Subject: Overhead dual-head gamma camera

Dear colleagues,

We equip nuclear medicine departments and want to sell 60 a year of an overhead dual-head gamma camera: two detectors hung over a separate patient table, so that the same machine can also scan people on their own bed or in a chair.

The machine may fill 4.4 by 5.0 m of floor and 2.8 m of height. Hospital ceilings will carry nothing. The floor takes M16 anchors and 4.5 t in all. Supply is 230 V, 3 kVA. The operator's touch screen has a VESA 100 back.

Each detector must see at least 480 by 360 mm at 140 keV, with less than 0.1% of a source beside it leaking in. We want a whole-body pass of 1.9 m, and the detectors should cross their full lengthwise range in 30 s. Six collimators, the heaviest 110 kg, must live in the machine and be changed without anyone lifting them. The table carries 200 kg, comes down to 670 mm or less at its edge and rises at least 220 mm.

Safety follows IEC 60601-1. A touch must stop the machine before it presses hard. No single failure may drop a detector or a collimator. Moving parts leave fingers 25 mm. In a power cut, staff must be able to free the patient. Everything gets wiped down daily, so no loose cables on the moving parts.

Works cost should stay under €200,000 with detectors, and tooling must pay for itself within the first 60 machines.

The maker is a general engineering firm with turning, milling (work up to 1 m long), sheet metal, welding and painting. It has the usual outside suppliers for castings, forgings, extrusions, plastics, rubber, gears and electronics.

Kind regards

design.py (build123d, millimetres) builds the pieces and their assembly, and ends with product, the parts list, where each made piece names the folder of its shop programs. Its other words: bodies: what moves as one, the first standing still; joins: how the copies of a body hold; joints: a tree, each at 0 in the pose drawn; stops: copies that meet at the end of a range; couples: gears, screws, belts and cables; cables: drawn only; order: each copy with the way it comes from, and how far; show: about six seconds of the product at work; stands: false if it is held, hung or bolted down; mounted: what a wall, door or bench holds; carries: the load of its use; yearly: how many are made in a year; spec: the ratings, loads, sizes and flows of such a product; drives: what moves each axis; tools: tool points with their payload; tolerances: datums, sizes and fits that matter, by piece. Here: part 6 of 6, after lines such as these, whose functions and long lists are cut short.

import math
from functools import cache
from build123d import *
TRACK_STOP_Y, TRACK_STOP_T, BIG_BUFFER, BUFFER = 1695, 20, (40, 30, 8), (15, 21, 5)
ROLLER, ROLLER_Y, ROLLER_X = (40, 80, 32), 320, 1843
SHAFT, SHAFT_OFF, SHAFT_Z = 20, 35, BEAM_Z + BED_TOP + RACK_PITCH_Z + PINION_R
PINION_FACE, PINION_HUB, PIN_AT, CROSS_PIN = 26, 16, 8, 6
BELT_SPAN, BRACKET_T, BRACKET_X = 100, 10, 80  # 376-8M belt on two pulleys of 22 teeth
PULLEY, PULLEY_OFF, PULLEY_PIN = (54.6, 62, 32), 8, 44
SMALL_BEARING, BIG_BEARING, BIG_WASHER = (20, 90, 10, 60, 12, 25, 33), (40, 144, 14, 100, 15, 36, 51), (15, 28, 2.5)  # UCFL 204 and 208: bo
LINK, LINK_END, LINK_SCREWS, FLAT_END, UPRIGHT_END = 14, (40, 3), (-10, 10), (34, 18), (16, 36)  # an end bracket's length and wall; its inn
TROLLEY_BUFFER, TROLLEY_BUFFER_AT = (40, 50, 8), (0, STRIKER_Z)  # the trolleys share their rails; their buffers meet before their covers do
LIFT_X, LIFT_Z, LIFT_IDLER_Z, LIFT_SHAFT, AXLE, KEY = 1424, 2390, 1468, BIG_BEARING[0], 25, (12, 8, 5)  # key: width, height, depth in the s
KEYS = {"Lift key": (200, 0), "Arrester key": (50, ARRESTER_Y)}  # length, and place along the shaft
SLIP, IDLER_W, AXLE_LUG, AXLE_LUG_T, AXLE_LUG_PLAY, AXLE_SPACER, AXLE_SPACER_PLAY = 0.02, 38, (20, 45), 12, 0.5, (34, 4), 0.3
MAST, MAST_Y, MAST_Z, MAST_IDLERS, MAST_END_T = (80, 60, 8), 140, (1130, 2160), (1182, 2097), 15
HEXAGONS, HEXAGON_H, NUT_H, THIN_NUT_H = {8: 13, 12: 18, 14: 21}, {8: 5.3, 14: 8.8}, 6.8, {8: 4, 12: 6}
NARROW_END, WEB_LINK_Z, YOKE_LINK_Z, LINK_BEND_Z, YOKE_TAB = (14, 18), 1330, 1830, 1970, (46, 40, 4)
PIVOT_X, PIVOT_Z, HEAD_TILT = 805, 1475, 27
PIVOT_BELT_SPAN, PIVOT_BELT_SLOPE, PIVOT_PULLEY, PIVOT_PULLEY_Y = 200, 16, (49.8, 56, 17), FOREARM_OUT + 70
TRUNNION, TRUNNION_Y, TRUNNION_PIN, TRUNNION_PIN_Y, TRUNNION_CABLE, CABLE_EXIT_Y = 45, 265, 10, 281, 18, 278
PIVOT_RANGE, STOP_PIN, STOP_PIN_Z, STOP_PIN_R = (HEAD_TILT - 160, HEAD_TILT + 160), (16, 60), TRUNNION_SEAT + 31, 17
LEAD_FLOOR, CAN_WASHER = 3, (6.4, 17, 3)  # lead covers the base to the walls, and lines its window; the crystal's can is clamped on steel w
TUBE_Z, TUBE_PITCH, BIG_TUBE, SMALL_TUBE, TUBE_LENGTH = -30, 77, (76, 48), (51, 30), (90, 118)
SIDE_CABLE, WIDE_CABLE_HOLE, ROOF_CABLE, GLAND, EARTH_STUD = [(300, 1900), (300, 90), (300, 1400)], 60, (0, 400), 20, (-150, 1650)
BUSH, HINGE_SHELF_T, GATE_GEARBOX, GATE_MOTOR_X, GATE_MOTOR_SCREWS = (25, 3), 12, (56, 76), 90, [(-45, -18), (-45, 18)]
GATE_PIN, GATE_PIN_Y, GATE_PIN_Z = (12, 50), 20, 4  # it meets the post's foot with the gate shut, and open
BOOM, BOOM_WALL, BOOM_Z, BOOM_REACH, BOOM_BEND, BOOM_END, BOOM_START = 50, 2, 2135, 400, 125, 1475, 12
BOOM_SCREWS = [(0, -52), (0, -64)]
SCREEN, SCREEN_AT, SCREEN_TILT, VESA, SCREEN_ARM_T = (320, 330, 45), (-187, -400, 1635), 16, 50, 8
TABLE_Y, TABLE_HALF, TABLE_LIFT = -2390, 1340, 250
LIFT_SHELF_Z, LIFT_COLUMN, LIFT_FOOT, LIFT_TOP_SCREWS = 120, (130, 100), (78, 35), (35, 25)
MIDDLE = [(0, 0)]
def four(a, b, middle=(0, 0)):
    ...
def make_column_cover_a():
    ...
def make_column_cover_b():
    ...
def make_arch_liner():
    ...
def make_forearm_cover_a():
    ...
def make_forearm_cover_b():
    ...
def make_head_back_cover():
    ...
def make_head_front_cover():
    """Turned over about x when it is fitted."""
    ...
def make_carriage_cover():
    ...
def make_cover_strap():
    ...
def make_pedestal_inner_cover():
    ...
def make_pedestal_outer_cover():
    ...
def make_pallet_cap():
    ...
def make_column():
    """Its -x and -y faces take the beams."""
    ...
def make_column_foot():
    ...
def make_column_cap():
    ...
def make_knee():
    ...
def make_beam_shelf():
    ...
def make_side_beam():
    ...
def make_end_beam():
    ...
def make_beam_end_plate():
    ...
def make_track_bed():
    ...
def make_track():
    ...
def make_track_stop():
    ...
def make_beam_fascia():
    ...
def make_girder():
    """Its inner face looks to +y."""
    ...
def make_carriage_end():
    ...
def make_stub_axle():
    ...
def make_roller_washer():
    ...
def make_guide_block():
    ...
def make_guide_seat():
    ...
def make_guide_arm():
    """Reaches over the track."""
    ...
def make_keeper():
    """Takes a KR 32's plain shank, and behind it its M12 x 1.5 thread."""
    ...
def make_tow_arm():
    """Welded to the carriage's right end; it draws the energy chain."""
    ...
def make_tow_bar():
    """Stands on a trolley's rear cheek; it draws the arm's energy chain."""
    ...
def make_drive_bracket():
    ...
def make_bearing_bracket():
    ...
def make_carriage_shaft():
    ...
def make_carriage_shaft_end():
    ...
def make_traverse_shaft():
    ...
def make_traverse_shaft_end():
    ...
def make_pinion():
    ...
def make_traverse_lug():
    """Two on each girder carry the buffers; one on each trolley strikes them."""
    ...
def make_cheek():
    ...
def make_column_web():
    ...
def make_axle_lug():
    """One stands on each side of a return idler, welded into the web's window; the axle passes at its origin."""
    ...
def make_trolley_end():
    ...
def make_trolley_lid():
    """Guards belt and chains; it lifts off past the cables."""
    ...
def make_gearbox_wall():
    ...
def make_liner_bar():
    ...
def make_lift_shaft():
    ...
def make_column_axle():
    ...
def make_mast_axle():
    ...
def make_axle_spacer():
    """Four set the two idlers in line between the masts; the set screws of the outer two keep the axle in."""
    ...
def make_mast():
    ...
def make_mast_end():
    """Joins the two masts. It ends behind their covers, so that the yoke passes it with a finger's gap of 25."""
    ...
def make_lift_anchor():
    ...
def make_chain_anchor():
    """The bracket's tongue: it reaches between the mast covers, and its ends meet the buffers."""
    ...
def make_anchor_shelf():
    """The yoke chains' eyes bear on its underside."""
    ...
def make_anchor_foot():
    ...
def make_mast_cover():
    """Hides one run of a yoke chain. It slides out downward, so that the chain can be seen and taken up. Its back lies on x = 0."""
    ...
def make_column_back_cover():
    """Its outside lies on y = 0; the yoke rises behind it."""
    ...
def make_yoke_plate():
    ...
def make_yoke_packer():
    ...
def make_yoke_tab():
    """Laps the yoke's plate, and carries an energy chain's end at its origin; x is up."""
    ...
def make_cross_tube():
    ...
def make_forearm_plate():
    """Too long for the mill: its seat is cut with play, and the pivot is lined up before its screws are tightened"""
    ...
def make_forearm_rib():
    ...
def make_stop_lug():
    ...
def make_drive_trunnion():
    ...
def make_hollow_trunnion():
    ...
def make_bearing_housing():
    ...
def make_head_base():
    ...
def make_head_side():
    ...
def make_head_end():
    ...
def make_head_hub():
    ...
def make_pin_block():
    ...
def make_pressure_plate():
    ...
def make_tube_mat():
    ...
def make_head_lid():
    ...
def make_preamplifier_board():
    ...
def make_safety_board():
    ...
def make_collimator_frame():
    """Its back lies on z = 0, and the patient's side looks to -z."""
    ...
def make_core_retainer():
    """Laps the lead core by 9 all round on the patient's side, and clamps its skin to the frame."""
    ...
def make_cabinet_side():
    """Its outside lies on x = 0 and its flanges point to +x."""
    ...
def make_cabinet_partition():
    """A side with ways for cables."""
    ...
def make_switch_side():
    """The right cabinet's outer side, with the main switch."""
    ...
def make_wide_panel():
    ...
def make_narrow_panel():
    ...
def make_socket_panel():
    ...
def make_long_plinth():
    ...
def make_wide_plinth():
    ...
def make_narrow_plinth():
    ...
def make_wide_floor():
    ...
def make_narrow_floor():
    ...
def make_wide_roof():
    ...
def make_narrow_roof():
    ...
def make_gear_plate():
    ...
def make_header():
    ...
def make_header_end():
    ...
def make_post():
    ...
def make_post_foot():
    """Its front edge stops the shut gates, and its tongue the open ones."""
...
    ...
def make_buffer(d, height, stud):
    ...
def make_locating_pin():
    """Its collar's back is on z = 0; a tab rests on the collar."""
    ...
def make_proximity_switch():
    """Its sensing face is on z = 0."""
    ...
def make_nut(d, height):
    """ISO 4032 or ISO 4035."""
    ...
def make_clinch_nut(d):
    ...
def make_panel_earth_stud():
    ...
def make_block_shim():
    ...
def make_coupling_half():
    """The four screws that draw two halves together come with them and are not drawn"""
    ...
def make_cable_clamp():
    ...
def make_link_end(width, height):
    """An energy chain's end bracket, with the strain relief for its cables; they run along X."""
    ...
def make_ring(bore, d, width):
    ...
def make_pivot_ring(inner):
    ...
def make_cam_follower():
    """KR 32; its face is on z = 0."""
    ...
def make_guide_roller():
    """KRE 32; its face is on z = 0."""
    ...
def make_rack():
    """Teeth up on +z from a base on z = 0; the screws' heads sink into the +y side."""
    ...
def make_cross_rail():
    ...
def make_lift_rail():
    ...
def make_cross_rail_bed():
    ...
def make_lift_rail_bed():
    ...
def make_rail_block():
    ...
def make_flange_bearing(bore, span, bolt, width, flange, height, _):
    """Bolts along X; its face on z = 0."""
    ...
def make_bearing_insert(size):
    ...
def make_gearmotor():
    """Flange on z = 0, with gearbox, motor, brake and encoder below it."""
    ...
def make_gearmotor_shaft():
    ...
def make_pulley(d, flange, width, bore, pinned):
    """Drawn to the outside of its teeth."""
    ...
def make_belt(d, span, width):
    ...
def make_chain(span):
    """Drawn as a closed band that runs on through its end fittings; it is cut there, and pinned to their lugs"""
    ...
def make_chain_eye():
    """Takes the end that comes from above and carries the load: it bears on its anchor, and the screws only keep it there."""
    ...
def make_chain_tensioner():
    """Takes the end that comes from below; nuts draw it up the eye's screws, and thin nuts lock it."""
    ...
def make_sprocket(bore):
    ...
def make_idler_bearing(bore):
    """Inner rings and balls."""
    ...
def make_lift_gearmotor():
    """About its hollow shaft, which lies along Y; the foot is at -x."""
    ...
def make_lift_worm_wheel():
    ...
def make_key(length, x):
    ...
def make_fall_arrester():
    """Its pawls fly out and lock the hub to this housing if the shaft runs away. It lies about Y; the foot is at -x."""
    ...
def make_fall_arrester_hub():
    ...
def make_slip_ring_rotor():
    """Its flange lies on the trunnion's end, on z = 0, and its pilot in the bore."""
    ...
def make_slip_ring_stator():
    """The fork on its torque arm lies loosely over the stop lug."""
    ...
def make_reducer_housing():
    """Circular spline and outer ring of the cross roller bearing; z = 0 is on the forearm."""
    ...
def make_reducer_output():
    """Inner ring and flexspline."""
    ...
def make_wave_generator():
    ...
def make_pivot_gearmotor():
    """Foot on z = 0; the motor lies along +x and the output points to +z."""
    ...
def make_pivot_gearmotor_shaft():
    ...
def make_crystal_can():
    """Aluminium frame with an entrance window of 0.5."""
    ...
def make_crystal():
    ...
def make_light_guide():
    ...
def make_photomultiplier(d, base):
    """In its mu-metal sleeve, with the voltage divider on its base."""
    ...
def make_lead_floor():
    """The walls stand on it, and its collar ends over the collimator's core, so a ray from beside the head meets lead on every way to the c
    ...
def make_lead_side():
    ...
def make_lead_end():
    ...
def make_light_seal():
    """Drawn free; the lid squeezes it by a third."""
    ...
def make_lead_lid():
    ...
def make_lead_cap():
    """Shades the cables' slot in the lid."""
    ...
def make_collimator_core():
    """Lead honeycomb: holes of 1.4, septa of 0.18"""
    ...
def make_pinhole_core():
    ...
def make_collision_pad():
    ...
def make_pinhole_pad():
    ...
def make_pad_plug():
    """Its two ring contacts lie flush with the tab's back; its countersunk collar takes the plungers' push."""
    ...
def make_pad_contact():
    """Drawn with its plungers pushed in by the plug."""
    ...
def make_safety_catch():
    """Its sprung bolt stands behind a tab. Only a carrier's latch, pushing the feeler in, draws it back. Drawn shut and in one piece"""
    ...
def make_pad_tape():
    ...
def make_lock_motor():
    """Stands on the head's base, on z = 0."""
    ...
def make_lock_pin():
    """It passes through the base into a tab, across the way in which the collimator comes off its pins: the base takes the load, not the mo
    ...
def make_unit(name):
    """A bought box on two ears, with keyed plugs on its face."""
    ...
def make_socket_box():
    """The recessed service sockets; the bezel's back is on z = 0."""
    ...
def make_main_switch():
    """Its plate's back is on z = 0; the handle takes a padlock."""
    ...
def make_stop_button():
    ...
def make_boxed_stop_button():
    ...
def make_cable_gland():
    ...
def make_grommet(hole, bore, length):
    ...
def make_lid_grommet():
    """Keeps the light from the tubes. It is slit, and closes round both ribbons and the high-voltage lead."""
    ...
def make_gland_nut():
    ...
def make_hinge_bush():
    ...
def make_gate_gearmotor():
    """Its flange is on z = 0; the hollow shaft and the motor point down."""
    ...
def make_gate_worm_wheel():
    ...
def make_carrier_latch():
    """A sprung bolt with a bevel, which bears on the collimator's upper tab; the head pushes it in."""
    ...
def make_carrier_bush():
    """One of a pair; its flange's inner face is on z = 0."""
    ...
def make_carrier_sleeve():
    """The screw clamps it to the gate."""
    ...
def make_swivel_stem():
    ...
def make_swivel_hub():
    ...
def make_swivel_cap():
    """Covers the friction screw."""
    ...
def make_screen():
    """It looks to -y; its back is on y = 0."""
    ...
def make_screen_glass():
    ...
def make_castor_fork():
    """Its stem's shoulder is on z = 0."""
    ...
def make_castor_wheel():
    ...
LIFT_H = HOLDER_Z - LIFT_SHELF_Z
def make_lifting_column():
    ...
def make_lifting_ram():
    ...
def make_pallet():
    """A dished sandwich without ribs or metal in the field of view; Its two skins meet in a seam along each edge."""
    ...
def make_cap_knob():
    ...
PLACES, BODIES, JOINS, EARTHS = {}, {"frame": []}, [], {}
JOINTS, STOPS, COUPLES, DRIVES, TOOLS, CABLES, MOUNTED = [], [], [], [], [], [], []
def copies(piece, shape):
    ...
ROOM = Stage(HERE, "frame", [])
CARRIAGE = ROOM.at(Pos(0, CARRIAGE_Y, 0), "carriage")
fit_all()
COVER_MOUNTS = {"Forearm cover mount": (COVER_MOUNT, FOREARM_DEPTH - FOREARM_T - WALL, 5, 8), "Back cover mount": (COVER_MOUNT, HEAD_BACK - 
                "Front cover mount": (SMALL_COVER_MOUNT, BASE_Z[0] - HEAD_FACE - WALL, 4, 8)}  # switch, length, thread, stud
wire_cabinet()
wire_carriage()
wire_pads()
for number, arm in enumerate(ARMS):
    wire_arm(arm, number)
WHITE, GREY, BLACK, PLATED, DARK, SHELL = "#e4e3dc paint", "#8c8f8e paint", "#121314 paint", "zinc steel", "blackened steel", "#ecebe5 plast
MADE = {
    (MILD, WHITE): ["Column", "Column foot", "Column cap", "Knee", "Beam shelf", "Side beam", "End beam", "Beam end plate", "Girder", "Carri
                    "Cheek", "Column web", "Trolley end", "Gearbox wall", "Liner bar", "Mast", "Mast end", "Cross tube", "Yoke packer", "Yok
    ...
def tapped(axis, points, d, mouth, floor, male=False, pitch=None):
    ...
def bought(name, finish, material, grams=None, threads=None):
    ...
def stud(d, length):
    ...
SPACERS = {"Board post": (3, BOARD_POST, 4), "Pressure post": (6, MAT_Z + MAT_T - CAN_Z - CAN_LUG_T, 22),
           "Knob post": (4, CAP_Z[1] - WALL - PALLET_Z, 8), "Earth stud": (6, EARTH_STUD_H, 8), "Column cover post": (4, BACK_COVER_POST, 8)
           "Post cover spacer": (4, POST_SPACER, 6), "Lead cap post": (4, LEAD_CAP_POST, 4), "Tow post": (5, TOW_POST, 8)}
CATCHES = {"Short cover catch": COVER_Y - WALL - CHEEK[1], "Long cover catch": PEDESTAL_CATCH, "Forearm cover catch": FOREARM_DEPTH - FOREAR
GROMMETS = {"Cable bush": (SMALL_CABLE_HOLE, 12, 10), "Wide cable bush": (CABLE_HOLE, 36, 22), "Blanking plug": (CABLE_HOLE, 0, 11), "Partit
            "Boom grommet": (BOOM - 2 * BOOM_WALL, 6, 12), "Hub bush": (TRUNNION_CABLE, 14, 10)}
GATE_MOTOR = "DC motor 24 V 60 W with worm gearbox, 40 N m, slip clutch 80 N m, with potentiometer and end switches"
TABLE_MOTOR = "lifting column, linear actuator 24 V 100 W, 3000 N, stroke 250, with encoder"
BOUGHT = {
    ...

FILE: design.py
    "Terminal box": bought("terminal box 48 V 65 A with bus switch and branch fuses of 25, 25, 10, 4, 4 and 2 A", "#d8d8d4 plastic", "PC", 400),
    "Fuse block": bought("fused distribution block, 48 V: 50 and 10 A, 24 V: 10, 6 and 2 A", "#d8d8d4 plastic", "PC", 450),
    "Shunt regulator": bought("shunt regulator 48 V with its resistor, clamps at 54 V, 300 W", "aluminium", "aluminium", 900),
    "Battery": bought("battery back-up 48 V 5 Ah, sealed lead-acid, with charger, 30 A fuse, a 24 V output and a disconnect relay in both outputs", "#45484a plastic", "ABS", 7500),
    "Cable gland": bought("cable gland M20 x 1.5 with strain relief", "#8c8f8e plastic", "PA6", None, tapped("Z", MIDDLE, GLAND, 0, -14, True, 1.5)),
    **{name: bought(f"{'split' if bore else 'blind'} push-in grommet for a hole of {hole}", "black rubber", "rubber") for name, (hole, bore, _) in GROMMETS.items()},
    "Lid grommet": bought("split light-tight grommet 56 x 32 for two ribbons and a lead", "black rubber", "rubber"),
    "Cable clamp": bought("hinged stand-off cable clamp with M5 stud, for cables of 8 to 9", "black plastic", "PA6", None, stud(5, 8)),
    "Gland nut": bought("lock nut M20 x 1.5 for a cable gland", "nickel", "brass", None, tapped("Z", MIDDLE, GLAND, 0, 6, False, 1.5)),
    "Hinge bush": bought("flanged bronze bush 20 x 25 x 15", "bronze", "bronze"), "Gate gearmotor": bought(GATE_MOTOR, BLACK, "aluminium", 2200, tapped("Z", GATE_MOTOR_SCREWS, 8, 0, -16)), "Gate worm wheel": bought(GATE_MOTOR, "steel", "steel", 500),
    "Carrier latch": bought("spring bolt latch with a bevel, stroke 12", "aluminium", "aluminium"),
    "Swivel stem": bought("friction swivel (torque hinge) for a monitor arm, 6 N m", WHITE, "aluminium"),
    "Swivel cap": bought("friction swivel (torque hinge) for a monitor arm, 6 N m", "#45484a plastic", "ABS"),
    **{name: bought(f"end bracket with strain relief for an energy chain {size}, {bend}", "black plastic", "PA6-GF30") for name, size, bend in (("Flat link end", "40 x 14", "radius 45"), ("Upright link end", "36 x 14 on its side", "radius 63"), ("Narrow link end", "20 x 14", "radius 75"))},
    "Swivel hub": bought("friction swivel (torque hinge) for a monitor arm, 6 N m", WHITE, "aluminium", None, tapped("Z", BOOM_SCREWS, 5, BOOM_Z - BOOM / 2 - 6, BOOM_Z - BOOM / 2)),
    "Screen": bought("touch screen 15 inch, 24 V 30 W, VESA 100", SHELL, "ABS", 3800, tapped("Y", four(VESA, VESA), 4, 0, -12)), "Screen glass": bought("touch screen 15 inch, 24 V 30 W, VESA 100", "#7f9ca3 plastic", "glass"),
    "Castor fork": bought("braked swivel castor 100, stem M12, 125 kg", DARK, "steel", 600, tapped("Z", MIDDLE, 12, 0, 14, True)), "Castor wheel": bought("braked swivel castor 100, stem M12, 125 kg", "black plastic", "PA6", 250),
    "Lifting column": bought(TABLE_MOTOR, "aluminium", "aluminium", 5000), "Lifting ram": bought(TABLE_MOTOR, "aluminium", "aluminium", 3000, tapped("Z", four(*LIFT_TOP_SCREWS), 8, LIFT_H, LIFT_H - 16)),
    "Cap knob": bought("flat knob 52 with M4 stud", "#6f6d4e plastic", "PA6", 15, stud(4, 10)),
}

if __name__ == "__main__":
    assembly = Compound(children=[
        *copies("Post foot", make_post_foot()),  # Post foot
        *copies("Post", make_post()),  # Post
        *copies("Hinge shelf", make_hinge_shelf()),  # Hinge shelf
        *copies("Hinge bush", make_hinge_bush()),  # Hinge bush
        *copies("Pivot pin", make_pivot_pin()),  # Pivot pin
        *copies("Gate foot arm", make_gate_foot_arm()),  # Gate foot arm
        *copies("Right hinge stile", make_right_hinge_stile()),  # Right hinge stile
        *copies("Gate rail", make_gate_rail()),  # Gate rail
        *copies("Gate waist", make_gate_waist()),  # Gate waist
        *copies("Gate top rail", make_gate_top_rail()),  # Gate top rail
        *copies("Outer stile", make_outer_stile()),  # Outer stile
        *copies("Gate top arm", make_gate_top_arm()),  # Gate top arm
        *copies("Upper hinge plate", make_upper_hinge_plate()),  # Upper hinge plate
        *copies("Lower hinge plate", make_lower_hinge_plate()),  # Lower hinge plate
        *copies("Gate stop pin", make_dowel(*GATE_PIN)),  # Gate stop pin
        *copies("Carrier", make_carrier()),  # Carrier
        *copies("Carrier post", make_carrier_post()),  # Carrier post
        *copies("Latch post", make_latch_post()),  # Latch post
        *copies("Cap screw M6x16, thread lock", make_screw("Cap", 6, 16)),  # Cap screw M6x16, thread lock
        *copies("Collimator pin", make_locating_pin()),  # Collimator pin
        *copies("Carrier bush", make_carrier_bush()),  # Carrier bush
        *copies("Carrier sleeve", make_carrier_sleeve()),  # Carrier sleeve
        *copies("Cap screw M5x25, thread lock", make_screw("Cap", 5, 25)),  # Cap screw M5x25, thread lock
        *copies("Twin carrier", make_twin_carrier()),  # Twin carrier
        *copies("Carrier latch", make_carrier_latch()),  # Carrier latch
        *copies("Cap screw M4x25, thread lock", make_screw("Cap", 4, 25)),  # Cap screw M4x25, thread lock
        *copies("Gate gearmotor", make_gate_gearmotor()),  # Gate gearmotor
        *copies("Gate worm wheel", make_gate_worm_wheel()),  # Gate worm wheel
        *copies("Hinge shaft", make_hinge_shaft()),  # Hinge shaft
        *copies("Cap screw M8x25", make_screw("Cap", 8, 25)),  # Cap screw M8x25
        *copies("Cross pin", make_dowel(CROSS_PIN, 36)),  # Cross pin
        *copies("Gate fascia", make_gate_fascia()),  # Gate fascia
        *copies("Button screw M5x10, thread lock", make_screw("Button", 5, 10)),  # Button screw M5x10, thread lock
        *copies("Fascia trim", make_fascia_trim()),  # Fascia trim
        *copies("Collimator frame", make_collimator_frame()),  # Collimator frame
        *copies("Collimator core", make_collimator_core()),  # Collimator core
        *copies("Core retainer", make_core_retainer()),  # Core retainer
        *copies("Countersunk screw M4x12, nylon patch", make_screw("Countersunk", 4, 12)),  # Countersunk screw M4x12, nylon patch
        *copies("Pad plug", make_pad_plug()),  # Pad plug
        *copies("Pad tape", make_pad_tape()),  # Pad tape
        *copies("Collision pad", make_collision_pad()),  # Collision pad
        *copies("Left hinge stile", make_left_hinge_stile()),  # Left hinge stile
        *copies("Pinhole core", make_pinhole_core()),  # Pinhole core
        *copies("Pinhole pad", make_pinhole_pad()),  # Pinhole pad
        *copies("Post cover spacer", make_spacer(*SPACERS["Post cover spacer"])),  # Post cover spacer
        *copies("Post cover", make_post_cover()),  # Post cover
        *copies("Button screw M4x8", make_screw("Button", 4, 8)),  # Button screw M4x8
        *copies("Column foot", make_column_foot()),  # Column foot
        *copies("Column", make_column()),  # Column
        *copies("Column cap", make_column_cap()),  # Column cap
        *copies("Knee", make_knee()),  # Knee
        *copies("Beam shelf", make_beam_shelf()),  # Beam shelf
        *copies("Blanking plug", make_grommet(*GROMMETS["Blanking plug"])),  # Blanking plug
        *copies("Stop button", make_stop_button()),  # Stop button
        *copies("Cap screw M4x12", make_screw("Cap", 4, 12)),  # Cap screw M4x12
        *copies("Side beam", make_side_beam()),  # Side beam
        *copies("Beam end plate", make_beam_end_plate()),  # Beam end plate
        *copies("Track bed", make_track_bed()),  # Track bed
        *copies("Track stop", make_track_stop()),  # Track stop
        *copies("Track", make_track()),  # Track
        *copies("Button screw M6x40", make_screw("Button", 6, 40)),  # Button screw M6x40
        *copies("Rack", make_rack()),  # Rack
        *copies("Cap screw M8x30", make_screw("Cap", 8, 30)),  # Cap screw M8x30
        *copies("Track buffer", make_buffer(*BIG_BUFFER)),  # Track buffer
        *copies("Beam fascia", make_beam_fascia()),  # Beam fascia
        *copies("Button screw M6x16", make_screw("Button", 6, 16)),  # Button screw M6x16
        *copies("Button screw M8x16", make_screw("Button", 8, 16)),  # Button screw M8x16
        *copies("Cap screw M6x16", make_screw("Cap", 6, 16)),  # Cap screw M6x16
        *copies("Cap screw M10x25", make_screw("Cap", 10, 25)),  # Cap screw M10x25
        *copies("Wide cable bush", make_grommet(*GROMMETS["Wide cable bush"])),  # Wide cable bush
        *copies("Cap screw M8x20", make_screw("Cap", 8, 20)),  # Cap screw M8x20
        *copies("Girder", make_girder()),  # Girder
        *copies("Carriage end", make_carriage_end()),  # Carriage end
        *copies("Stub axle", make_stub_axle()),  # Stub axle
        *copies("Guide block", make_guide_block()),  # Guide block
        *copies("Guide seat", make_guide_seat()),  # Guide seat
        *copies("Keeper", make_keeper()),  # Keeper
        *copies("Tow arm", make_tow_arm()),  # Tow arm
        *copies("Drive bracket", make_drive_bracket()),  # Drive bracket
        *copies("Bearing bracket", make_bearing_bracket()),  # Bearing bracket
        *copies("Traverse lug", make_traverse_lug()),  # Traverse lug
        *copies("Buffer", make_buffer(*BUFFER)),  # Buffer
        *copies("Cap screw M8x12, thread lock", make_screw("Cap", 8, 12)),  # Cap screw M8x12, thread lock
        *copies("Cross rail bed", make_cross_rail_bed()),  # Cross rail bed
        *copies("Cross rail", make_cross_rail()),  # Cross rail
        *copies("Cross block", make_rail_block()),  # Cross block
        *copies("Cap screw M8x25, thread lock", make_screw("Cap", 8, 25)),  # Cap screw M8x25, thread lock
        *copies("Shaft bearing housing", make_flange_bearing(*SMALL_BEARING)),  # Shaft bearing housing
        *copies("Shaft bearing insert", make_bearing_insert(SMALL_BEARING)),  # Shaft bearing insert
        *copies("Set screw M5x6, thread lock", make_screw("Set", 5, 6)),  # Set screw M5x6, thread lock
        *copies("Cap screw M10x25, thread lock", make_screw("Cap", 10, 25)),  # Cap screw M10x25, thread lock
        *copies("Axis gearmotor", make_gearmotor()),  # Axis gearmotor
        *copies("Axis gearmotor shaft", make_gearmotor_shaft()),  # Axis gearmotor shaft
        *copies("Cap screw M5x20, thread lock", make_screw("Cap", 5, 20)),  # Cap screw M5x20, thread lock
        *copies("Motor pulley", make_pulley(*PULLEY, 16, False)),  # Motor pulley
        *copies("Shaft pulley", make_pulley(*PULLEY, SHAFT, True)),  # Shaft pulley
        *copies("Carriage shaft", make_carriage_shaft()),  # Carriage shaft

        *copies("Carriage shaft end", make_carriage_shaft_end()),  # Carriage shaft end
        *copies("Axis belt", make_belt(PULLEY[0], BELT_SPAN, PULLEY[2])),  # Axis belt
        *copies("Coupling half", make_coupling_half()),  # Coupling half
        *copies("Pinion", make_pinion()),  # Pinion
        *copies("Cable bush", make_grommet(*GROMMETS["Cable bush"])),  # Cable bush
        *copies("Carriage drive", make_unit("Carriage drive")),  # Carriage drive
        *copies("Cap screw M4x8, nylon patch", make_screw("Cap", 4, 8)),  # Cap screw M4x8, nylon patch
        *copies("Proximity switch", make_proximity_switch()),  # Proximity switch
        *copies("Switch nut", make_nut(12, THIN_NUT_H[12])),  # Switch nut
        *copies("Terminal box", make_unit("Terminal box")),  # Terminal box
        *copies("Earth stud", make_spacer(*SPACERS["Earth stud"])),  # Earth stud
        *copies("Flat link end", make_link_end(*FLAT_END)),  # Flat link end
        *copies("Countersunk screw M4x8, nylon patch", make_screw("Countersunk", 4, 8)),  # Countersunk screw M4x8, nylon patch
        *copies("Guide roller", make_guide_roller()),  # Guide roller
        *copies("Guide roller nut", make_nut(12, THIN_NUT_H[12])),  # Guide roller nut
        *copies("Track roller", make_ring(*ROLLER)),  # Track roller
        *copies("Roller washer", make_roller_washer()),  # Roller washer
        *copies("Cap screw M12x25, thread lock", make_screw("Cap", 12, 25)),  # Cap screw M12x25, thread lock
        *copies("Cam follower", make_cam_follower()),  # Cam follower
        *copies("Cheek", make_cheek()),  # Cheek
        *copies("Column web", make_column_web()),  # Column web
        *copies("Gearbox wall", make_gearbox_wall()),  # Gearbox wall
        *copies("Trolley end", make_trolley_end()),  # Trolley end
        *copies("Trolley buffer", make_buffer(*TROLLEY_BUFFER)),  # Trolley buffer
        *copies("Liner bar", make_liner_bar()),  # Liner bar
        *copies("Traverse shaft", make_traverse_shaft()),  # Traverse shaft
        *copies("Traverse shaft end", make_traverse_shaft_end()),  # Traverse shaft end
        *copies("Cable clamp", make_cable_clamp()),  # Cable clamp
        *copies("Axle lug", make_axle_lug()),  # Axle lug
        *copies("Slack-chain switch", make_slack_chain_switch()),  # Slack-chain switch
        *copies("Narrow link end", make_link_end(*NARROW_END)),  # Narrow link end
        *copies("Lift shaft", make_lift_shaft()),  # Lift shaft
        *copies("Lift key", make_key(*KEYS["Lift key"])),  # Lift key
        *copies("Arrester key", make_key(*KEYS["Arrester key"])),  # Arrester key
        *copies("Fall arrester", make_fall_arrester()),  # Fall arrester
        *copies("Fall arrester hub", make_fall_arrester_hub()),  # Fall arrester hub
        *copies("Lift gearmotor", make_lift_gearmotor()),  # Lift gearmotor
        *copies("Lift worm wheel", make_lift_worm_wheel()),  # Lift worm wheel
        *copies("Drive sprocket", make_sprocket(LIFT_SHAFT)),  # Drive sprocket
        *copies("Lift bearing housing", make_flange_bearing(*BIG_BEARING)),  # Lift bearing housing
        *copies("Lift bearing insert", make_bearing_insert(BIG_BEARING)),  # Lift bearing insert
        *copies("Washer M14", make_ring(*BIG_WASHER)),  # Washer M14
        *copies("Hexagon screw M14x30, thread lock", make_screw("Hexagon", 14, 30)),  # Hexagon screw M14x30, thread lock
        *copies("Arm drive", make_unit("Arm drive")),  # Arm drive
        *copies("Return sprocket", make_sprocket(34.06)),  # Return sprocket
        *copies("Return bearing", make_idler_bearing(SHAFT)),  # Return bearing
        *copies("Column axle", make_column_axle()),  # Column axle
        *copies("Mast end", make_mast_end()),  # Mast end
        *copies("Mast", make_mast()),  # Mast
        *copies("Lift anchor", make_lift_anchor()),  # Lift anchor
        *copies("Chain eye", make_chain_eye()),  # Chain eye
        *copies("Hexagon screw M8x80, thread lock", make_screw("Hexagon", 8, 80)),  # Hexagon screw M8x80, thread lock
        *copies("Thin nut M8", make_nut(8, THIN_NUT_H[8])),  # Thin nut M8
        *copies("Chain tensioner", make_chain_tensioner()),  # Chain tensioner
        *copies("Nut M8", make_nut(8, NUT_H)),  # Nut M8
        *copies("Lift buffer", make_buffer(*BIG_BUFFER)),  # Lift buffer
        *copies("Idler sprocket", make_sprocket(34.06)),  # Idler sprocket
        *copies("Idler bearing", make_idler_bearing(AXLE)),  # Idler bearing
        *copies("Axle spacer", make_axle_spacer()),  # Axle spacer
        *copies("Mast axle", make_mast_axle()),  # Mast axle
        *copies("Lift rail bed", make_lift_rail_bed()),  # Lift rail bed
        *copies("Lift rail", make_lift_rail()),  # Lift rail
        *copies("Lift block", make_rail_block()),  # Lift block
        *copies("Chain anchor", make_chain_anchor()),  # Chain anchor
        *copies("Anchor foot", make_anchor_foot()),  # Anchor foot
        *copies("Anchor shelf", make_anchor_shelf()),  # Anchor shelf
        *copies("Yoke chain", make_chain(MAST_IDLERS[1] - MAST_IDLERS[0])),  # Yoke chain
        *copies("Mast cover", make_mast_cover()),  # Mast cover
        *copies("Button screw M4x8, thread lock", make_screw("Button", 4, 8)),  # Button screw M4x8, thread lock
        *copies("Lift chain", make_chain(LIFT_Z - LIFT_IDLER_Z)),  # Lift chain
        *copies("Block shim", make_block_shim()),  # Block shim
        *copies("Cap screw M8x30, thread lock", make_screw("Cap", 8, 30)),  # Cap screw M8x30, thread lock
        *copies("Trolley lid", make_trolley_lid()),  # Trolley lid
        *copies("Arch liner", make_arch_liner()),  # Arch liner
        *copies("Short cover catch", make_cover_catch(CATCHES["Short cover catch"])),  # Short cover catch
        *copies("Column cover A", make_column_cover_a()),  # Column cover A
        *copies("Column cover B", make_column_cover_b()),  # Column cover B
        *copies("Swivel stem", make_swivel_stem()),  # Swivel stem
        *copies("Swivel hub", make_swivel_hub()),  # Swivel hub
        *copies("Swivel cap", make_swivel_cap()),  # Swivel cap
        *copies("Cap screw M8x16, thread lock", make_screw("Cap", 8, 16)),  # Cap screw M8x16, thread lock
        *copies("Carriage cover", make_carriage_cover()),  # Carriage cover
        *copies("Clinch nut M4", make_clinch_nut(4)),  # Clinch nut M4
        *copies("Upright link end", make_link_end(*UPRIGHT_END)),  # Upright link end
        *copies("Cover strap", make_cover_strap()),  # Cover strap
        *copies("Tow post", make_spacer(*SPACERS["Tow post"])),  # Tow post
        *copies("Tow bar", make_tow_bar()),  # Tow bar
        *copies("Cap screw M5x12, thread lock", make_screw("Cap", 5, 12)),  # Cap screw M5x12, thread lock
        *copies("Boom", make_boom()),  # Boom
        *copies("Screen arm", make_screen_arm()),  # Screen arm
        *copies("Boxed stop button", make_boxed_stop_button()),  # Boxed stop button
        *copies("Boom grommet", make_grommet(*GROMMETS["Boom grommet"])),  # Boom grommet
        *copies("Screen", make_screen()),  # Screen
        *copies("Screen glass", make_screen_glass()),  # Screen glass
        *copies("Cap screw M4x16, nylon patch", make_screw("Cap", 4, 16)),  # Cap screw M4x16, nylon patch
        *copies("Guide arm", make_guide_arm()),  # Guide arm
        *copies("Countersunk screw M4x8", make_screw("Countersunk", 4, 8)),  # Countersunk screw M4x8
        *copies("End beam", make_end_beam()),  # End beam
        *copies("Header", make_header()),  # Header
        *copies("Header end", make_header_end()),  # Header end
        *copies("Button screw M5x10", make_screw("Button", 5, 10)),  # Button screw M5x10
        *copies("Narrow floor", make_narrow_floor()),  # Narrow floor
        *copies("Cabinet partition", make_cabinet_partition()),  # Cabinet partition
        *copies("Cabinet side", make_cabinet_side()),  # Cabinet side
        *copies("Switch side", make_switch_side()),  # Switch side
        *copies("Narrow roof", make_narrow_roof()),  # Narrow roof
        *copies("Partition grommet", make_grommet(*GROMMETS["Partition grommet"])),  # Partition grommet
        *copies("Wide floor", make_wide_floor()),  # Wide floor
        *copies("Gear plate", make_gear_plate()),  # Gear plate
        *copies("Clinch nut M6", make_clinch_nut(6)),  # Clinch nut M6
        *copies("Wide roof", make_wide_roof()),  # Wide roof
        *copies("Cable gland", make_cable_gland()),  # Cable gland
        *copies("Gland nut", make_gland_nut()),  # Gland nut
        *copies("Transformer", make_unit("Transformer")),  # Transformer
        *copies("Cap screw M6x12", make_screw("Cap", 6, 12)),  # Cap screw M6x12
        *copies("Main breaker", make_unit("Main breaker")),  # Main breaker
        *copies("Cap screw M4x8", make_screw("Cap", 4, 8)),  # Cap screw M4x8
        *copies("Drive supply", make_unit("Drive supply")),  # Drive supply
        *copies("Logic supply", make_unit("Logic supply")),  # Logic supply
        *copies("Contactor", make_unit("Contactor")),  # Contactor
        *copies("Computer", make_unit("Computer")),  # Computer
        *copies("Auxiliary drive", make_unit("Auxiliary drive")),  # Auxiliary drive
        *copies("Fuse block", make_unit("Fuse block")),  # Fuse block
        *copies("Battery", make_unit("Battery")),  # Battery
        *copies("Shunt regulator", make_unit("Shunt regulator")),  # Shunt regulator
        *copies("Board post", make_spacer(*SPACERS["Board post"])),  # Board post
        *copies("Safety board", make_safety_board()),  # Safety board
        *copies("Cap screw M3x6", make_screw("Cap", 3, 6)),  # Cap screw M3x6
        *copies("Wide panel", make_wide_panel()),  # Wide panel
        *copies("Panel earth stud", make_panel_earth_stud()),  # Panel earth stud
        *copies("Socket panel", make_socket_panel()),  # Socket panel
        *copies("Narrow panel", make_narrow_panel()),  # Narrow panel
        *copies("Long plinth", make_long_plinth()),  # Long plinth
        *copies("Wide plinth", make_wide_plinth()),  # Wide plinth
        *copies("Narrow plinth", make_narrow_plinth()),  # Narrow plinth
        *copies("Socket box", make_socket_box()),  # Socket box
        *copies("Main switch", make_main_switch()),  # Main switch
        *copies("Cross tube", make_cross_tube()),  # Cross tube
        *copies("Yoke packer", make_yoke_packer()),  # Yoke packer
        *copies("Yoke plate", make_yoke_plate()),  # Yoke plate
        *copies("Yoke tab", make_yoke_tab()),  # Yoke tab
        *copies("Forearm plate", make_forearm_plate()),  # Forearm plate
        *copies("Forearm rib", make_forearm_rib()),  # Forearm rib
        *copies("Stop lug", make_stop_lug()),  # Stop lug
        *copies("Cap screw M4x12, thread lock", make_screw("Cap", 4, 12)),  # Cap screw M4x12, thread lock
        *copies("Head base", make_head_base()),  # Head base
        *copies("Head side", make_head_side()),  # Head side
        *copies("Head end", make_head_end()),  # Head end
        *copies("Head hub", make_head_hub()),  # Head hub
        *copies("Pin block", make_pin_block()),  # Pin block
        *copies("Lead floor", make_lead_floor()),  # Lead floor
        *copies("Can washer", make_ring(*CAN_WASHER)),  # Can washer
        *copies("Lead side", make_lead_side()),  # Lead side
        *copies("Lead end", make_lead_end()),  # Lead end
        *copies("Crystal can", make_crystal_can()),  # Crystal can
        *copies("Crystal", make_crystal()),  # Crystal
        *copies("Light guide", make_light_guide()),  # Light guide
        *copies("Pressure post", make_spacer(*SPACERS["Pressure post"])),  # Pressure post
        *copies("Photomultiplier 76", make_photomultiplier(*BIG_TUBE)),  # Photomultiplier 76
        *copies("Photomultiplier 51", make_photomultiplier(*SMALL_TUBE)),  # Photomultiplier 51
        *copies("Tube mat", make_tube_mat()),  # Tube mat
        *copies("Pressure plate", make_pressure_plate()),  # Pressure plate
        *copies("Cap screw M6x20, thread lock", make_screw("Cap", 6, 20)),  # Cap screw M6x20, thread lock
        *copies("Light seal", make_light_seal()),  # Light seal
        *copies("Head lid", make_head_lid()),  # Head lid
        *copies("Lead lid", make_lead_lid()),  # Lead lid
        *copies("Lid grommet", make_lid_grommet()),  # Lid grommet
        *copies("Lead cap post", make_spacer(*SPACERS["Lead cap post"])),  # Lead cap post
        *copies("Lead cap", make_lead_cap()),  # Lead cap
        *copies("Preamplifier board", make_preamplifier_board()),  # Preamplifier board
        *copies("Cap screw M3x6, thread lock", make_screw("Cap", 3, 6)),  # Cap screw M3x6, thread lock
        *copies("Digitiser", make_unit("Digitiser")),  # Digitiser
        *copies("High-voltage module", make_unit("High-voltage module")),  # High-voltage module
        *copies("Pad relay", make_unit("Pad relay")),  # Pad relay
        *copies("Lock drive", make_unit("Lock drive")),  # Lock drive
        *copies("Blower", make_unit("Blower")),  # Blower
        *copies("Back cover mount", make_cover_mount(*COVER_MOUNTS["Back cover mount"])),  # Back cover mount
        *copies("Front cover mount", make_cover_mount(*COVER_MOUNTS["Front cover mount"])),  # Front cover mount
        *copies("Hub bush", make_grommet(*GROMMETS["Hub bush"])),  # Hub bush
        *copies("Pad contact", make_pad_contact()),  # Pad contact
        *copies("Safety catch", make_safety_catch()),  # Safety catch
        *copies("Reducer housing", make_reducer_housing()),  # Reducer housing
        *copies("Reducer output", make_reducer_output()),  # Reducer output
        *copies("Wave generator", make_wave_generator()),  # Wave generator
        *copies("Drive trunnion", make_drive_trunnion()),  # Drive trunnion
        *copies("Cap screw M6x25, thread lock", make_screw("Cap", 6, 25)),  # Cap screw M6x25, thread lock
        *copies("Bearing housing", make_bearing_housing()),  # Bearing housing
        *copies("Cap screw M6x30, thread lock", make_screw("Cap", 6, 30)),  # Cap screw M6x30, thread lock
        *copies("Pivot bearing outer ring", make_pivot_ring(False)),  # Pivot bearing outer ring
        *copies("Pivot bearing inner ring", make_pivot_ring(True)),  # Pivot bearing inner ring
        *copies("Hollow trunnion", make_hollow_trunnion()),  # Hollow trunnion
        *copies("Stop pin", make_dowel(*STOP_PIN)),  # Stop pin
        *copies("Slip ring rotor", make_slip_ring_rotor()),  # Slip ring rotor
        *copies("Slip ring stator", make_slip_ring_stator()),  # Slip ring stator
        *copies("Trunnion pin", make_dowel(TRUNNION_PIN, 20)),  # Trunnion pin
        *copies("Pivot gearmotor", make_pivot_gearmotor()),  # Pivot gearmotor
        *copies("Pivot gearmotor shaft", make_pivot_gearmotor_shaft()),  # Pivot gearmotor shaft
        *copies("Cap screw M5x16, thread lock", make_screw("Cap", 5, 16)),  # Cap screw M5x16, thread lock
        *copies("Pivot pulley", make_pulley(*PIVOT_PULLEY, 16, False)),  # Pivot pulley
        *copies("Pivot belt", make_belt(PIVOT_PULLEY[0], PIVOT_BELT_SPAN, PIVOT_PULLEY[2])),  # Pivot belt
        *copies("Lock motor", make_lock_motor()),  # Lock motor
        *copies("Lock pin", make_lock_pin()),  # Lock pin
        *copies("Head back cover", make_head_back_cover()),  # Head back cover
        *copies("Head front cover", make_head_front_cover()),  # Head front cover
        *copies("Forearm cover mount", make_cover_mount(*COVER_MOUNTS["Forearm cover mount"])),  # Forearm cover mount
        *copies("Forearm cover catch", make_cover_catch(CATCHES["Forearm cover catch"])),  # Forearm cover catch
        *copies("Long cover catch", make_cover_catch(CATCHES["Long cover catch"])),  # Long cover catch
        *copies("Forearm cover A", make_forearm_cover_a()),  # Forearm cover A
        *copies("Forearm cover B", make_forearm_cover_b()),  # Forearm cover B
        *copies("Column cover post", make_spacer(*SPACERS["Column cover post"])),  # Column cover post
        *copies("Column back cover", make_column_back_cover()),  # Column back cover
        *copies("Base tube", make_base_tube()),  # Base tube
        *copies("Pedestal plate", make_pedestal_plate()),  # Pedestal plate
        *copies("Castor lug", make_castor_lug()),  # Castor lug
        *copies("Lift shelf", make_lift_shelf()),  # Lift shelf
        *copies("Castor fork", make_castor_fork()),  # Castor fork
        *copies("Castor wheel", make_castor_wheel()),  # Castor wheel
        *copies("Lifting column", make_lifting_column()),  # Lifting column
        *copies("Lifting ram", make_lifting_ram()),  # Lifting ram
        *copies("Cap screw M8x16", make_screw("Cap", 8, 16)),  # Cap screw M8x16
        *copies("Pedestal inner cover", make_pedestal_inner_cover()),  # Pedestal inner cover
        *copies("Pedestal hatch", make_pedestal_hatch()),  # Pedestal hatch
        *copies("Pedestal outer cover", make_pedestal_outer_cover()),  # Pedestal outer cover
        *copies("Pallet holder", make_pallet_holder()),  # Pallet holder
        *copies("Pallet", make_pallet()),  # Pallet
        *copies("Cap catch", make_cover_catch(CATCHES["Cap catch"])),  # Cap catch
        *copies("Knob post", make_spacer(*SPACERS["Knob post"])),  # Knob post
        *copies("Pallet cap", make_pallet_cap()),  # Pallet cap
        *copies("Cap knob", make_cap_knob()),  # Cap knob
    ])

product = {
    "name": "Overhead dual-head gamma camera",
    "yearly": 60,
    "pieces": {**{name: {"folder": name.lower().replace(" ", "_"), "material": material, "finish": finish} for (material, finish), names in MADE.items() for name in names}, **BOUGHT},
    "bodies": BODIES,
    "joins": JOINS,
    "joints": JOINTS,
    "stops": STOPS,
    "couples": COUPLES,
    "drives": DRIVES,
    "tools": TOOLS,
    # Mains 230 V 16 A: gland, main breaker, main switch (outside, lockable), isolation transformer 3 kVA, both supplies. A battery behind them holds both rails
    #   for five minutes, so that heads and table can be driven clear of a patient when the mains fails. Its disconnect relay is held in through the
    #   main switch's auxiliary contact: switched off, both rails and the high voltage are dead.
    # Earth: from the breaker to the gear plate's stud, and on to that cabinet's two panels, the frame and the fuse block. Thence a core in the trunk
    #   and in each drive's cable reaches the studs on carriage, arms, heads and table. The studs' seats are bare; lugs and nuts are not drawn
    # 48 V 50 A: drive supply, two contactors in series, fuse block. 10 A: the auxiliary drive (both gate motors and the table's columns, at 24 V).
    #   50 A: two cores of 10 mm2 to the terminal box. From there, on 10 A, the carriage drive (30 A peak) runs the carriage motor, and on 25 A each
    #   arm drive (40 A peak an axis) the traverse, lift and pivot motors; brake and encoder share the motor's cable, and the bus the drive's.
    #   A shunt regulator at the fuse block, on the drives' side of contactors and fuse, takes what the axes give back as they sink or brake.
    # 24 V 20 A: logic supply, fuse block. 6 A: computer. 2 A: safety board. 10 A: the signal trunk, which also has the bus and the stop circuit's cores,
    #   to the terminal box; there 2 A for the screen and 4 A for each head. That lead runs in the energy chains to the slip ring, and on to the digitiser,
    #   which feeds two blowers, the preamplifiers, the pad relay and the high-voltage module.
    # 1000 V 20 mA: high-voltage module to the middle tube, and on in two strings of screened jumpers through all 55 dividers (0.25 mA each).
    # Locks: 24 V from the stop circuit's output to each lock drive, which reverses its motor and reads its potentiometer; the computer commands it over the bus.
    # Arm drive's inputs: the proximity switches of the traverse and of both ends of the lift, the four slack-chain switches and the fall arrester's switch.
    #   Any of the last five stops the arm until it has been serviced. The carriage's switch goes to the terminal box. The pivots have their encoders and a hard stop.
    # Stop circuit: two channels of opposite polarity, each of which holds a force-guided relay; a short between them blows the fuse. In both lie the five buttons
    #   (front columns, yokes, screen), the two pad relays, and the 24 switching mounts of the heads' and forearms' covers; the computer's contact feeds both.
    #   Their cores only pass through slip ring, digitiser and screen. The relays feed both contactors and the locks. They stay off until the reset button
    #   is pressed, and pull in only if all four had dropped.
    #   A pad relay holds only while it reads the pad's 8k2: a pressed pad, a short, a broken lead, an unseated plug or a missing collimator drops it.
    #   For an exchange it is muted, while the computer's signal and the switch of that head's withdrawn lock are both on; the covers and the other pad still sense.
    #   At a stop the drives brake at their peak into the shunt regulator, and with 48 V gone the spring brakes close within 80 ms;
    #   gates, locks and table stand, and the detectors stay powered.
    #   The release key's two poles bridge pads and covers while it is held, so that a head can be driven off the patient from the hand controller;
    #   its third pole tells the computer, which then allows only creeping.
    # A cable is drawn as one line with all its cores
    "cables": CABLES,
    "order": ROOM.steps,
    "tolerances": {**{name: {"features": [{"at": [(d - SLIP) / 2, 0, 0], "size": "js6"}]} for name, d in (("Mast axle", AXLE), ("Column axle", SHAFT))},
                   "together": [["Head hub", "Drive trunnion"], ["Head hub", "Hollow trunnion"]]},
    "stands": False,
    "mounted": MOUNTED,  # by M16 floor anchors, which belong to the room and are not drawn
    "show": [{"move": {"carriage": -1750, "table lift": TABLE_LIFT, "boom": 15}, "seconds": 1.2},
             {"move": {"right pivot": HEAD_TILT, "left pivot": HEAD_TILT, "right lift": -250, "left lift": -250, "right traverse": -400, "left traverse": -365}, "seconds": 1.1},
             {"move": {"right pivot": -18, "left pivot": 72, "right lift": -110, "left lift": -390, "right traverse": -440, "left traverse": -400}, "seconds": 0.9},
             {"move": {"right pivot": -63, "left pivot": 117, "right lift": -70, "left lift": -440, "right traverse": -805, "left traverse": -770}, "seconds": 1.1},
             {"move": {"carriage": -2250, "right gate": 90}, "seconds": 1.7, "steady": True}],
    "carries": [{"on": ["Pallet-1"], "newtons": 2000}],
    "spec": {"grams": 3500000,
             "volts": 230, "watts": 3000, "mates": [["Screen arm-1", "VESA 100"]]},
}
